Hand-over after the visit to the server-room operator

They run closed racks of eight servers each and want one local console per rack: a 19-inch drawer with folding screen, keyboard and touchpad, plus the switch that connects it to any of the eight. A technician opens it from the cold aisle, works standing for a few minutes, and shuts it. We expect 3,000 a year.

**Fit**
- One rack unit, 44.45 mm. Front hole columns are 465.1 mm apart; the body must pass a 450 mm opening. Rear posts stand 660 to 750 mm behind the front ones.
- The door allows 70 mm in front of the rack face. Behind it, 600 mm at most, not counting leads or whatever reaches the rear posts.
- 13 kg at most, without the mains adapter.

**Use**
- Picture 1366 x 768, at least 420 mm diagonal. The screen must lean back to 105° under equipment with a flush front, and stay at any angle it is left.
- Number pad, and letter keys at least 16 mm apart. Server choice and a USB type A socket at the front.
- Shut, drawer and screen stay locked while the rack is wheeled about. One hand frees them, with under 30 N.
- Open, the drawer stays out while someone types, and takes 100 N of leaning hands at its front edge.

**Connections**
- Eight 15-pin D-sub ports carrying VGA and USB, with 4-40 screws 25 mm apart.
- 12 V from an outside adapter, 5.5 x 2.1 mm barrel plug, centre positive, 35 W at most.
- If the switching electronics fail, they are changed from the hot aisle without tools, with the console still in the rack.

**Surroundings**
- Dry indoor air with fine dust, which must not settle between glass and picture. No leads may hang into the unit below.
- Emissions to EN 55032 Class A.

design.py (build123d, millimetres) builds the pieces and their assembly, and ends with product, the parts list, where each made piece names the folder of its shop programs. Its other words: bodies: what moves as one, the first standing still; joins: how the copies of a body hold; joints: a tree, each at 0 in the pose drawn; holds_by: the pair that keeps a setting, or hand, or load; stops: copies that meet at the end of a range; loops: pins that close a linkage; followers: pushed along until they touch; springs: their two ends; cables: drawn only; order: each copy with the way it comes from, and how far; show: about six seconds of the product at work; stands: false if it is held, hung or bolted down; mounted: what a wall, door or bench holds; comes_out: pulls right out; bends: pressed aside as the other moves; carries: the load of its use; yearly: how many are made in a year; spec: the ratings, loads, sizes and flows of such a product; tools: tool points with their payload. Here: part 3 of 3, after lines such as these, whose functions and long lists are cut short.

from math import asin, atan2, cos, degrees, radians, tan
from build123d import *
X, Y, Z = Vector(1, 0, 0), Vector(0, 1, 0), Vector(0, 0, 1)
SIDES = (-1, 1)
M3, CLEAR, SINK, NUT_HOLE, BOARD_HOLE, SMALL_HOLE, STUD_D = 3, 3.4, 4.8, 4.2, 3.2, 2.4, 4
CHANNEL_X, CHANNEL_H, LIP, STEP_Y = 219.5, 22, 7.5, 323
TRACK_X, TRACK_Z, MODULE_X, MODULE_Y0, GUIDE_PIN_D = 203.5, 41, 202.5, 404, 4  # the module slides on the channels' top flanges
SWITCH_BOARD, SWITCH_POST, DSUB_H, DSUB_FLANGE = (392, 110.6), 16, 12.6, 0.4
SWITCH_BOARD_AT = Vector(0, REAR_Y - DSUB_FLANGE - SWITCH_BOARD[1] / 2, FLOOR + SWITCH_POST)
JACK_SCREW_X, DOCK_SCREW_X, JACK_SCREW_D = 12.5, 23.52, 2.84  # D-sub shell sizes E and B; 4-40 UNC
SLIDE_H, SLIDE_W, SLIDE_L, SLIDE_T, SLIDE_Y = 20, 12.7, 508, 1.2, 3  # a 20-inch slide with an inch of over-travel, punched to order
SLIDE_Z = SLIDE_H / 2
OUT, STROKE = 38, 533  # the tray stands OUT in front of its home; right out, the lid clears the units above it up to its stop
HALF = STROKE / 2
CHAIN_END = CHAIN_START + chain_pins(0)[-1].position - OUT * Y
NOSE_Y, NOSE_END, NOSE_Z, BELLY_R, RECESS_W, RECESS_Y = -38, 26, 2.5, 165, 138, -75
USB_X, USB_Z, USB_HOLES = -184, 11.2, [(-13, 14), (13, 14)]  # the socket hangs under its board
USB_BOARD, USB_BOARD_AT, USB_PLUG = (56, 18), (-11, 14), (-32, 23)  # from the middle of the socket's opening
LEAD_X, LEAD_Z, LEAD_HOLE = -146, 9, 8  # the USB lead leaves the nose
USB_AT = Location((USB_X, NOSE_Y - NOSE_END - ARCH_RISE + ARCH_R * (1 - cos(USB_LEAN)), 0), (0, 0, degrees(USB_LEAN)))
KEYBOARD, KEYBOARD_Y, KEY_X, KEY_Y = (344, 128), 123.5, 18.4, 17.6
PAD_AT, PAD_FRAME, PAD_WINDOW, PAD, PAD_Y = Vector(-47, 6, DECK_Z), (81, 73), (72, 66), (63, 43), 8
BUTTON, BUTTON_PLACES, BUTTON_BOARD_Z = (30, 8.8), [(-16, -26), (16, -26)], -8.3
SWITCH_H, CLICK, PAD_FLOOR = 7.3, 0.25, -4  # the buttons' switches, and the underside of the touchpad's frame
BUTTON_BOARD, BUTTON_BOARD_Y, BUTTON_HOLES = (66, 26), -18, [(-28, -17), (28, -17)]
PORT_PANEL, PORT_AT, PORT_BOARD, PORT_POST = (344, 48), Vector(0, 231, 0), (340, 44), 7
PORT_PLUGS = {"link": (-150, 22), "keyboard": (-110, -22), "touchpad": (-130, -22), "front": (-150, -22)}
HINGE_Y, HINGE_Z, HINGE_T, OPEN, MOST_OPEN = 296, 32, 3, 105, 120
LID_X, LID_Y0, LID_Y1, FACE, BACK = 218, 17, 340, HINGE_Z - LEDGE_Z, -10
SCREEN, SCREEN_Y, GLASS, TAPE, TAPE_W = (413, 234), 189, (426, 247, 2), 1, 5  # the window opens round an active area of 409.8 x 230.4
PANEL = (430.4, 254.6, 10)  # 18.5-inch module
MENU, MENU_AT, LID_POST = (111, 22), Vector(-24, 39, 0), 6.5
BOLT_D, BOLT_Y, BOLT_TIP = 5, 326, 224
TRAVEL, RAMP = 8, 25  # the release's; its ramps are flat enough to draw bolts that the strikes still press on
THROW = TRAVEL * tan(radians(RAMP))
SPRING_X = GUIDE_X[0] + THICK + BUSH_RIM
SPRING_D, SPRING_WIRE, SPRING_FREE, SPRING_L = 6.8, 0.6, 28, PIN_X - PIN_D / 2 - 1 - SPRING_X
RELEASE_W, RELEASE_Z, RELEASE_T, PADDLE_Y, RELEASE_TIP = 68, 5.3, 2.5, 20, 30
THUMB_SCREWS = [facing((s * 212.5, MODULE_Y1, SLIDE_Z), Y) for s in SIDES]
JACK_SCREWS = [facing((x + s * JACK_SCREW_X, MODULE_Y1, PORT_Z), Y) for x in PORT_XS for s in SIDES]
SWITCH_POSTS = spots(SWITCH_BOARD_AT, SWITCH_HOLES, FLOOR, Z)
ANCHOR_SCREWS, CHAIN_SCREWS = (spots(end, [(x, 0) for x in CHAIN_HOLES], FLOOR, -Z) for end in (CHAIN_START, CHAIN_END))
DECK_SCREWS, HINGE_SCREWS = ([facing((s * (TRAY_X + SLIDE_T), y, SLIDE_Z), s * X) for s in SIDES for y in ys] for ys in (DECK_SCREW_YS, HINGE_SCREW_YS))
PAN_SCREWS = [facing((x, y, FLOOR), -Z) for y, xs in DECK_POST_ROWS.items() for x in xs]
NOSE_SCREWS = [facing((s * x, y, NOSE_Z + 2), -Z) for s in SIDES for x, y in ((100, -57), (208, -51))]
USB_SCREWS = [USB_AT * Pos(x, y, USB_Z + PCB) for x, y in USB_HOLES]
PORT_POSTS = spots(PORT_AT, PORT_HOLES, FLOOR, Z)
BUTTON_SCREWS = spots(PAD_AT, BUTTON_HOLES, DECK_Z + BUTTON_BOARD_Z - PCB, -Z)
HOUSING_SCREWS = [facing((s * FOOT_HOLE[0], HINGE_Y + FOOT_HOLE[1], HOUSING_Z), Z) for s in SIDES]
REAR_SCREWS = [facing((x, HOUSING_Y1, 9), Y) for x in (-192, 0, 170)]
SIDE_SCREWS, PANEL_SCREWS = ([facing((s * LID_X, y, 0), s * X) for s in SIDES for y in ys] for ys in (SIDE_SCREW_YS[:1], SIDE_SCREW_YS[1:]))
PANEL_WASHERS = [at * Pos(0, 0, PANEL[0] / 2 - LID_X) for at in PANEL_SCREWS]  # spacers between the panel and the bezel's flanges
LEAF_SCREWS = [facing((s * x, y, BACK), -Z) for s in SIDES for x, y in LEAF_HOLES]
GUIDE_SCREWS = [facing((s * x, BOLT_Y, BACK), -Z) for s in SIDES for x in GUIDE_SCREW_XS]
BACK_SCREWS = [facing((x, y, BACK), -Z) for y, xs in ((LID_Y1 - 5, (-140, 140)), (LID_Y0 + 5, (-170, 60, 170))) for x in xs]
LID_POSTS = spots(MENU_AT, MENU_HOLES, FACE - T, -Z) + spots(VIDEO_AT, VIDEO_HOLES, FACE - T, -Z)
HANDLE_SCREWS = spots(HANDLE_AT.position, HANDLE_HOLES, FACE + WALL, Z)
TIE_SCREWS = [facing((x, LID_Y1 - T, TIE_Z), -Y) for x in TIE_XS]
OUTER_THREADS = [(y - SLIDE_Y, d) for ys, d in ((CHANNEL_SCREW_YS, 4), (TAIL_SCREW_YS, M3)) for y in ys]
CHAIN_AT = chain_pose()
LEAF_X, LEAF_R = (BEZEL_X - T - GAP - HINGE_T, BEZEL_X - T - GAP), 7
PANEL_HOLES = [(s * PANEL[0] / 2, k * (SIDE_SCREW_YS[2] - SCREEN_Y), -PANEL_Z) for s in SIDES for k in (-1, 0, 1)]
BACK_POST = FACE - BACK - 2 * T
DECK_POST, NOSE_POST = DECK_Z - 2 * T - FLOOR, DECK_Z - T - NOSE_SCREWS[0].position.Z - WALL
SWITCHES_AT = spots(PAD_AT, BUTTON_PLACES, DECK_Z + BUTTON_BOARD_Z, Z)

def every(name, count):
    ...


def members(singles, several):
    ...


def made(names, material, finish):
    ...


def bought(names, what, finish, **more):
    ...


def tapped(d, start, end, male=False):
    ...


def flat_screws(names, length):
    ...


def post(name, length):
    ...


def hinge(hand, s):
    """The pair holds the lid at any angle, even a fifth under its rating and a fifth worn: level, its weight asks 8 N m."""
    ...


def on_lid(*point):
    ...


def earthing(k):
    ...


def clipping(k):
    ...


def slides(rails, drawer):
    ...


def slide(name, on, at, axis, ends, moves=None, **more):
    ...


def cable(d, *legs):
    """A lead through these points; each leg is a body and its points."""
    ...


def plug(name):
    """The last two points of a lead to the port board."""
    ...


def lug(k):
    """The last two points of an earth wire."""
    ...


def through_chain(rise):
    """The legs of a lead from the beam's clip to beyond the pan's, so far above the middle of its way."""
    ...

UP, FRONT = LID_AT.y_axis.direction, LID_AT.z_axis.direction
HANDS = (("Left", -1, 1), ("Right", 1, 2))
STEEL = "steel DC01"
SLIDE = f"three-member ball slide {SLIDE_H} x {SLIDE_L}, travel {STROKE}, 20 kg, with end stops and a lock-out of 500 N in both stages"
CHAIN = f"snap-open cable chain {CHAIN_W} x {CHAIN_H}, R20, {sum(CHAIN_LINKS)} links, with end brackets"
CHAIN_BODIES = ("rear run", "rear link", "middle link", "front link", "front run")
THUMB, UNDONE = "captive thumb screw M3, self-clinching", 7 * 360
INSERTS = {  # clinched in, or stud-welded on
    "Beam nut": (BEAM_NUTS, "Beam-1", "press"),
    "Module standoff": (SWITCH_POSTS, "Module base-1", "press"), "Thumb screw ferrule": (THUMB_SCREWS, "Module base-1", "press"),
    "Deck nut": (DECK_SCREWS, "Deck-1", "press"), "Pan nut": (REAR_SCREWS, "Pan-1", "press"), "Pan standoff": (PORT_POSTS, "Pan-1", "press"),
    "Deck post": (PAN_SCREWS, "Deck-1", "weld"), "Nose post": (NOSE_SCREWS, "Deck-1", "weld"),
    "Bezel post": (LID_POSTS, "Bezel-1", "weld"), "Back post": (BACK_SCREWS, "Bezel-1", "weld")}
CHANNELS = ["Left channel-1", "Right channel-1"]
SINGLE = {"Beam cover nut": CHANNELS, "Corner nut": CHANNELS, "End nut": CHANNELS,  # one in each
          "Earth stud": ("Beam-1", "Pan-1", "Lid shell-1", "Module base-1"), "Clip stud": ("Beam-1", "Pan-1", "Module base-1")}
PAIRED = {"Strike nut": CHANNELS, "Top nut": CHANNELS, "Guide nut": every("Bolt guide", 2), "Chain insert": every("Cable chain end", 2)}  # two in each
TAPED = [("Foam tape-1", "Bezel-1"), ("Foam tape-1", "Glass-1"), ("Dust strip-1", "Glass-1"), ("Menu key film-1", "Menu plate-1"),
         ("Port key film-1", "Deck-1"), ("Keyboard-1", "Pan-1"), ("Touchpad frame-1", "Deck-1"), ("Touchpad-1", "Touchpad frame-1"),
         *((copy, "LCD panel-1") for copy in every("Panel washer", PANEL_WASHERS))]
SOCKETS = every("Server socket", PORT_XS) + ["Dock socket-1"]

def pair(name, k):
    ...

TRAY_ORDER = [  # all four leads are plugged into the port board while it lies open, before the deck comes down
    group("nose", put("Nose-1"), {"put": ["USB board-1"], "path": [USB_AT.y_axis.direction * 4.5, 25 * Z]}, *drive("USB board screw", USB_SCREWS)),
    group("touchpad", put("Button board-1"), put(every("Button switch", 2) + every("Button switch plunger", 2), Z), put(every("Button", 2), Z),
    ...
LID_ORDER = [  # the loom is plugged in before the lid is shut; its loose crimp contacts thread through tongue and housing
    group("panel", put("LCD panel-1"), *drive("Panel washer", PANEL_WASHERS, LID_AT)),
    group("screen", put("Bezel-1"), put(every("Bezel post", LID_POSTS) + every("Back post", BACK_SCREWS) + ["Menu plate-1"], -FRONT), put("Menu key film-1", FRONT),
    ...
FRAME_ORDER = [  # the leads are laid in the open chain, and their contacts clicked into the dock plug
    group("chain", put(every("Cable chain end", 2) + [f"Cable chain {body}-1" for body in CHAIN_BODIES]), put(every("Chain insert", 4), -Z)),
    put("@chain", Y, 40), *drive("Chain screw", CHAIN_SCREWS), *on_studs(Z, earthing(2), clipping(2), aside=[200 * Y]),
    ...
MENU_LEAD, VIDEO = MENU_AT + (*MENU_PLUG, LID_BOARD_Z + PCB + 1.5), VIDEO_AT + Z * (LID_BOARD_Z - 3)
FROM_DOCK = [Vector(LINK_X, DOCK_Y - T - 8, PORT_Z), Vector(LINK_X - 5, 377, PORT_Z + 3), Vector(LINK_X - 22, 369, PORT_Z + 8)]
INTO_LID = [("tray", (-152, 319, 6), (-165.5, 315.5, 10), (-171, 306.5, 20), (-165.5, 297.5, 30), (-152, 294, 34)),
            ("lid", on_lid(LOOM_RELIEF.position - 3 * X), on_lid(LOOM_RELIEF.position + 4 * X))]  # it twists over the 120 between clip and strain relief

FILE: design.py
CABLES = [
    # the lid's loom, in one length and bent at R18 or more: three 75 ohm micro-coax, syncs, and 12 V on two pairs of 22 AWG
    cable(4.5, ("frame", *FROM_DOCK), *through_chain(1.4), *INTO_LID, ("lid", on_lid(VIDEO + (23, -34, 1)), on_lid(VIDEO + (28, -16, 0)))),
    # the tray's lead: I2C, and 5 V on two pairs of 26 AWG
    cable(3, ("frame", *(p + (4, 0, -2) for p in FROM_DOCK)), *through_chain(-2.1), ("tray", (-150, CHAIN_END.Y, 5), (-168, 305, 6), (-163, 284, 9), *plug("link"))),
    # the earth cores of both, from the beam to the lid and to the pan
    cable(1.6, ("frame", *lug(1)[::-1]), *through_chain(1.4), *INTO_LID, ("lid", *lug(3))),
    cable(1.6, ("frame", *lug(1)[::-1]), *through_chain(-2.1), ("tray", *lug(2))),
    # the leads of panel, menu keys, keyboard, touchpad, front socket and buttons
    cable(2, ("lid", *(on_lid(VIDEO + (-26, y, z)) for y, z in ((2, 0), (8, -1), (16, -4), (24, -4.4), (50, -4.4), (60, -3.9))))),
    cable(2.5, ("lid", *map(on_lid, (VIDEO + (47, -9, 0), MENU_LEAD - (14, 14, 6.5), MENU_LEAD + (-6, 7, -3), MENU_LEAD + 4 * Y, MENU_LEAD)))),
    cable(2.5, ("tray", (PORT_PLUGS["keyboard"][0], KEYBOARD_Y + KEYBOARD[1] / 2, 9), *plug("keyboard"))),
    cable(2.5, ("tray", PAD_AT + (0, PAD_Y + 8, -3.5), PAD_AT + (-10, PAD_Y + 18, -9), (-85, 53.5, 5), (-168, 53.5, 5), (-180, 66, 5), (-180, 186, 5), (-170, 193, 5),
                *plug("touchpad"))),
    cable(2.5, ("tray", (USB_AT * Pos(-USB_PLUG[0], USB_PLUG[1], USB_Z - 1.5)).position, (LEAD_X, NOSE_Y - 4, LEAD_Z), (LEAD_X, NOSE_Y + 4, LEAD_Z), (LEAD_X, -22, LEAD_Z), (-155, 5, 8),
                (-188, 55, 8), (-188, 188, 8), (-175, 198, 10), *plug("front"))),
    cable(2.5, ("tray", PAD_AT + (0, BUTTON_BOARD_Y + BUTTON_BOARD[1] / 2, BUTTON_BOARD_Z + 1.5), PAD_AT + (0, PAD_Y - 8, -4)))]

product = {
    "name": "19-inch LCD KVM console drawer",
    "yearly": 3000,
    "pieces": {
        **made("Left channel, Right channel, Beam, Beam cover, Module cover, Pan, Deck, Hinge housing, Bezel, Menu plate, Lid shell", STEEL, "#3b3d42 paint"),

        **made("Module base", "galvanised steel DX51D", "zinc steel"),
        **made("Rear bracket", "mild steel S235", "zinc steel"),
        **made("Left strike, Right strike", STEEL, "nickel"),
        **made("Bolt guide", STEEL, "zinc steel"),
        **made("Nose, Handle, Handle cover", "ABS V0", "#3b3d42 plastic"),
        **made("Touchpad frame, Button", "ABS V0", "#c9cbd6 paint"),
        **made("Release", "acetal (POM)", "black plastic"),
        **made("Port key film", "PC", "#303238 translucent plastic"),
        **made("Menu key film", "PC", "#303238 plastic"),
        **made("Lock bolt", "stainless steel 303", "stainless steel"),
        **made("Bolt spring", "stainless steel 304", "stainless steel"),
        **made("Switch board, Port board, Menu board, Button board, USB board", "FR4", "green plastic"),
        **bought("Slide outer rail", SLIDE, "zinc steel", material="zinc steel", threads=[tapped(d, (0, y, 0), (-2.5, y, 0)) for y, d in OUTER_THREADS]),
        **bought("Slide middle rail, Slide inner rail", SLIDE, "zinc steel", material="zinc steel"),
        **bought("Slide catch", SLIDE, "oiled spring steel", material="spring steel", flexible=True),
        **bought("Cable chain end", CHAIN, "black plastic", material="PA6-GF30 V0"),
        **bought("Chain insert", "INSERT M3x4", "brass"),
        **bought(", ".join(f"Cable chain {body}" for body in CHAIN_BODIES), CHAIN, "black plastic", material="PA6-GF30 V0"),
        **bought("Server socket", "D-sub 15 HD socket, right angle, with 4-40 inserts", "nickel", material="brass C260", grams=7,
                 threads=[tapped(JACK_SCREW_D, (s * JACK_SCREW_X, 0, 0), (s * JACK_SCREW_X, -6, 0)) for s in SIDES]),
        **bought("Dock socket", "D-sub 25 socket, right angle, 5 A a contact", "nickel", material="brass C260", grams=14),
        **bought("Dock plug", "D-sub 25 plug, crimp, 5 A a contact, on M3 bushes, float 0.6", "nickel", material="brass C260", grams=12,
                 threads=[tapped(M3, (s * DOCK_SCREW_X, 0, 0), (s * DOCK_SCREW_X, -4.5, 0)) for s in SIDES]),
        **hinge("Left", -1), **hinge("Right", 1),
        **bought("Keyboard", "low-profile USB keyboard with number pad, 5 V 0.1 A", "#34353a plastic", material="ABS", grams=380),
        **bought("Touchpad", "USB touchpad module 63 x 43, 5 V 0.02 A", "#62666b plastic", material="FR4", grams=8),
        **bought("Button switch, Button switch plunger", "tactile switch 6 x 6 x 7.3, surface mount, 1.6 N", "black plastic", material="PA6"),
        **bought("LCD panel", "18.5-inch TFT panel 1366 x 768 in a steel frame, with LED backlight, 12 V 13 W", "#6a6955 plastic", grams=1450,
                 material="galvanised steel DX51D", threads=[tapped(M3, at, (at[0] * (1 - 8 / PANEL[0]), *at[1:])) for at in PANEL_HOLES]),
        **bought("Glass", "toughened anti-reflective glass {} x {} x {}".format(*GLASS), "clear", material="glass"),
        **bought("Video board", "LCD controller board, VGA to LVDS, 12 V 2 W", "green plastic", material="FR4", grams=30),
        **bought("Foam tape", "double-sided acrylic foam tape 5 x 1, four strips from the roll", "black rubber", material="foam"),
        **bought("Dust strip", "single-sided foam tape 5 x 1.5, four strips from the roll", "black rubber", material="foam"),
        **bought("Strain relief", "split strain relief bush for a 4.5 mm cable, 7.5 mm hole in 1 mm sheet", "black plastic", material="PA6", flexible=True),
        **bought("Cable clip", "nylon P-clip 7 mm, 10 wide, M4", "black plastic", material="PA6", flexible=True),
        **bought("Bolt bush", "acetal clip bearing for a 5 mm shaft, 6.2 mm hole in 1.5 mm sheet", "white plastic", material="acetal (POM)", flexible=True),
        **bought("Earth lug", "insulated ring terminal M4, 0.5 to 1.5 mm2", "tin", material="copper", grams=0.7),
        **bought("Toothed washer", "toothed lock washer DIN 6797 A 4.3", "zinc steel", material="spring steel"),
        **bought("Earth stud, Clip stud", "STUD M4x10", "zinc steel"),
        **bought("Earth nut, Clip nut", "ISO4032 M4", "zinc steel"),
        **bought("Thumb nut", "knurled thumb nut DIN 466 M4", "nickel", material="free-cutting steel 11SMnPb30", threads=[tapped(STUD_D, (0, 0, 0), (0, 0, 9.5))]),
        **bought("Guide pin", "guide pin 4 x 17 with hexagon and M3 stud", "stainless steel", material="stainless steel 303", threads=[tapped(M3, (0, 0, -0.1), (0, 0, -3), True)]),
        **bought("Thumb screw ferrule", THUMB, "nickel", material="free-cutting steel 11SMnPb30"),
        **bought("Thumb screw", THUMB, "nickel", material="free-cutting steel 11SMnPb30", threads=[tapped(M3, (0, 0, -4), (0, 0, -8.5), True)]),
        **bought("Jack screw", "D-sub jack screw 4-40, hexagon 4.75 x 4.8", "nickel", material="brass C360", threads=[tapped(JACK_SCREW_D, (0, 0, -0.5), (0, 0, -5), True)]),
        **bought("Lead grommet", "rubber grommet for an 8 mm hole, 8 x 5, 1 mm panel", "black rubber", material="rubber", flexible=True),
        **bought("Bolt washer", "small washer ISO 7092 M5, 5.3 x 9 x 1", "zinc steel", material="mild steel S235"),
        **bought("Panel washer", "ISO7089 M3", "zinc steel"),
        **bought("Bolt pin", "slotted spring pin ISO 8752 2 x 16, heavy duty, 2.82 kN", "oiled spring steel", material="spring steel", flexible=True),
        **flat_screws("Tail screw, Top screw", 4),
        **flat_screws("Strike screw, Beam screw, Beam cover screw, Cover screw, Anchor screw, Chain screw, Pan screw, Nose screw, Housing screw, Rear screw, "
                      "Leaf screw, Guide screw, Back screw", 5),
        **flat_screws("Slide screw, Lid side screw, Panel screw", 6),
        **bought("Dock screw, Switch board screw, Port board screw, Lid board screw", "ISO7380 M3x5", "zinc steel"),
        **bought("Channel screw", "ISO7380 M4x4 with nylon locking patch", "blackened steel"),
        **bought("Handle screw", "TAPPING 2.9x9.5", "blackened steel"),
        **bought("Button board screw, USB board screw", "TAPPING 2.2x6.5", "zinc steel"),
        **bought("Strike nut, Beam nut, Beam cover nut, Top nut, Corner nut, End nut, Deck nut, Pan nut, Guide nut", "CLINCH M3", "zinc steel"),
        **bought("Module standoff", f"STANDOFF M3x{SWITCH_POST}", "zinc steel"),
        **bought("Pan standoff", f"STANDOFF M3x{PORT_POST}", "zinc steel"),
        **post("Deck post", DECK_POST), **post("Nose post", NOSE_POST), **post("Bezel post", LID_POST), **post("Back post", BACK_POST)},
    "bodies": {
        "frame": CHANNELS,
        "module": members("Module base, Switch board", {"Module standoff": SWITCH_POSTS, "Switch board screw": SWITCH_POSTS, "Jack screw": JACK_SCREWS,
                                                        "Thumb screw ferrule": 2}) + SOCKETS + earthing(4) + clipping(3),
        **{f"{hand} thumb screw": [f"Thumb screw-{k}"] for hand, _, k in HANDS},
        **{f"{hand} rail": [f"Slide middle rail-{k}"] for hand, _, k in HANDS},
        "tray": members("Pan, Deck, Nose, Hinge housing, Keyboard, Touchpad frame, Touchpad, Button board, Port board, Port key film, USB board, "
                        "Left hinge base, Right hinge base, Lead grommet", {
                            "Slide inner rail": 2, "Slide catch": 2, "Button switch": 2, "Chain screw": CHAIN_SCREWS, "Slide screw": DECK_SCREWS + HINGE_SCREWS,
                            "Deck nut": DECK_SCREWS, "Pan screw": PAN_SCREWS, "Deck post": PAN_SCREWS, "Nose screw": NOSE_SCREWS, "Nose post": NOSE_SCREWS,
                            "USB board screw": USB_SCREWS, "Pan standoff": PORT_POSTS, "Port board screw": PORT_POSTS, "Button board screw": BUTTON_SCREWS,
                            "Housing screw": HOUSING_SCREWS, "Rear screw": REAR_SCREWS, "Pan nut": REAR_SCREWS})
        + ["Cable chain end-2", *pair("Chain insert", 2), *earthing(2), *clipping(2)],
        "lid": members("Bezel, Lid shell, Left hinge leaf, Right hinge leaf, Strain relief, Foam tape, Glass, Dust strip, LCD panel, Video board, Menu board, "
                       "Menu plate, Menu key film, Handle, Handle cover", {
                           "Bolt guide": 2, "Bolt bush": 4, "Bolt spring": 2, "Lid side screw": SIDE_SCREWS, "Leaf screw": LEAF_SCREWS,
                           "Guide screw": GUIDE_SCREWS, "Back screw": BACK_SCREWS, "Back post": BACK_SCREWS, "Bezel post": LID_POSTS,
                           "Lid board screw": LID_POSTS, "Handle screw": HANDLE_SCREWS + TIE_SCREWS, "Guide nut": GUIDE_SCREWS, "Panel screw": PANEL_SCREWS,
                           "Panel washer": PANEL_WASHERS}) + earthing(3),
        "release": ["Release-1"],
        **{f"{hand} bolt": [f"Lock bolt-{k}", f"Bolt pin-{k}", f"Bolt washer-{k}"] for hand, _, k in HANDS},
        **{f"{hand} button": [f"Button-{k}", f"Button switch plunger-{k}"] for hand, _, k in HANDS},
        **{body: [f"Cable chain {body}-1"] for body in CHAIN_BODIES}},
    "joins": [
        *([copy, host, how] for name, (places, host, how) in INSERTS.items() for copy in every(name, places)),
        *([copy, hosts[k // 2], "press"] for name, hosts in PAIRED.items() for k, copy in enumerate(every(name, 4))),  # nuts clinched, inserts heat-set
        *([copy, host, "press"] for name, hosts in SINGLE.items() for copy, host in zip(every(name, hosts), hosts)),
        *([copy, f"Bolt guide-{k}", "snap"] for k in (1, 2) for copy in pair("Bolt bush", k)),
        *([copy, "Switch board-1", "solder"] for copy in SOCKETS),
        *([a, b, "glue"] for a, b in TAPED),  # pressure-sensitive adhesive
        *([f"Bolt pin-{k}", f"Lock bolt-{k}", "press"] for k in (1, 2)),
        *([f"Button-{k}", f"Button switch plunger-{k}", "rests"] for k in (1, 2)),
        *([f"Button switch-{k}", "Button board-1", "solder"] for k in (1, 2)),
        ["Menu plate-1", "Bezel-1", "weld"], ["Strain relief-1", "Lid shell-1", "snap"], ["Lead grommet-1", "Pan-1", "snap"]],
    "joints": [  # both slides run together, and their stages add up to STROKE; their catches lock the tray out, and the bolts lock it home
        slide("Left rail", "frame", [-CHANNEL_X, SLIDE_L / 2, SLIDE_Z], -Y, [-OUT, HALF - OUT], holds_by=["Slide middle rail-1", "Slide outer rail-1"],
              after={"Right rail": -OUT, "drawer": 0, "lid": OPEN, "release": TRAVEL}),
        slide("Right rail", "frame", [CHANNEL_X, SLIDE_L / 2, SLIDE_Z], -Y, [-OUT, HALF - OUT], holds_by=["Slide middle rail-2", "Slide outer rail-2"],
              after={"Left rail": 0, "drawer": HALF - OUT}),
        slide("drawer", "Left rail", [0, SLIDE_L / 2, SLIDE_Z], -Y, [0, HALF], "tray", holds_by=["Slide catch-1", "Slide middle rail-1"], after={"Left rail": 0}),
        {"name": "lid", "type": "hinge", "on": "tray", "moves": "lid", "at": [LEAF_X[0], HINGE_Y, HINGE_Z], "axis": X, "range": [OPEN - MOST_OPEN, OPEN],
         "holds_by": ["Right hinge base-1", "Right hinge leaf-1"]},
        slide("release", "lid", on_lid(0, LID_Y1 + PADDLE_Y, RELEASE_Z), UP, [0, TRAVEL], holds_by="hand"),  # the bolts' springs return it
        *(slide(f"{hand} bolt", "lid", on_lid(s * LID_X / 2, BOLT_Y, 0), -s * X, [0, THROW]) for hand, s, _ in HANDS),
        *(slide(f"{hand} button", "tray", SWITCHES_AT[k - 1].position + Z * SWITCH_H, -Z, [0, CLICK]) for hand, _, k in HANDS),
        *({"name": f"{hand} thumb screw", "type": "screw", "on": "frame", "moves": f"{hand} thumb screw", "at": THUMB_SCREWS[k - 1].position, "axis": Y, "pitch": 0.5,
           "range": [0, UNDONE], "comes_out": True} for hand, _, k in HANDS),
        slide("module", "frame", [0, SWITCH_BOARD_AT.Y, TRACK_Z], Y, [0, 120], comes_out=True, after={f"{hand} thumb screw": UNDONE for hand, _, _ in HANDS}),
        *({"name": body, "type": "hinge", "on": on, "moves": body, "at": at.position, "axis": Z} for on, body, at in zip(("frame", *CHAIN_BODIES), CHAIN_BODIES, CHAIN_AT))],
    "bends": [[f"Slide catch-{k}", f"Slide middle rail-{k}"] for k in (1, 2)],
    "loops": [{"between": ["front run", "tray"], "at": CHAIN_END, "axis": Z}],
    "followers": [{"joint": f"{hand} bolt", "between": [f"Bolt pin-{k}", "Release-1"], "toward": -1} for hand, _, k in HANDS],
    "springs": [{"copy": f"Bolt spring-{k}", "from": ["lid", on_lid(s * SPRING_X, BOLT_Y, 0)],
                 "to": [f"{hand} bolt", on_lid(s * (SPRING_X + SPRING_L), BOLT_Y, 0)]} for hand, s, k in HANDS],
    "cables": CABLES,
    "stops": [{"joint": "lid", "at": OPEN, "between": ["Bezel-1", "Pan-1"]},
              *({"joint": "lid", "at": OPEN - MOST_OPEN, "between": [f"{hand} hinge leaf-1", f"{hand} hinge base-1"]} for hand, _, _ in HANDS),
              *({"joint": "release", "at": at, "between": ["Release-1", "Handle-1"]} for at in (0, TRAVEL))],
    "order": TRAY_ORDER + LID_ORDER + FRAME_ORDER,
    "show": [{"move": {**slides(0, 0), "lid": OPEN, "release": TRAVEL}, "seconds": 1},
             {"move": slides(-OUT, 0), "seconds": 0.5},
             {"move": {**slides(-OUT, 0), "release": 0}, "seconds": 0.4},
             {"move": {**slides(-OUT, 0), "release": TRAVEL}, "seconds": 0.4},
             {"move": slides(HALF - OUT, HALF), "seconds": 1.5},
             {"move": {"lid": 0, "release": 0}, "seconds": 1.2},
             {"light": True, "move": {"Left button": CLICK}, "seconds": 1}],
    "carries": [{"on": ["Deck-1"], "newtons": 100}],
    "stands": False,
    "mounted": CHANNELS + every("Rear bracket", 2),  # by a rack screw in each front ear and two in each rear one

    "spec": {"mates": [["Right channel-1", "rack 19 1U"], ["USB board-1", "USB type A"], ["Server socket-1", "D-sub 15 HD"], ["Switch board-1", "barrel 5.5 x 2.1"]],
             "work": [{"drive": "release", "by": "finger", "out": "Right bolt", "travel": THROW}],
             "swap": {"pull": [0, 1, 0], "grip": "Thumb screw-1", "release": "Left thumb screw", "tools": False, "undo": every("Thumb screw", 2)},  # the KVM module, from the hot aisle
             "volts": 12, "watts": 30, "grams": 11100}}  # rated watts, of which it draws 20; grams without the adapter
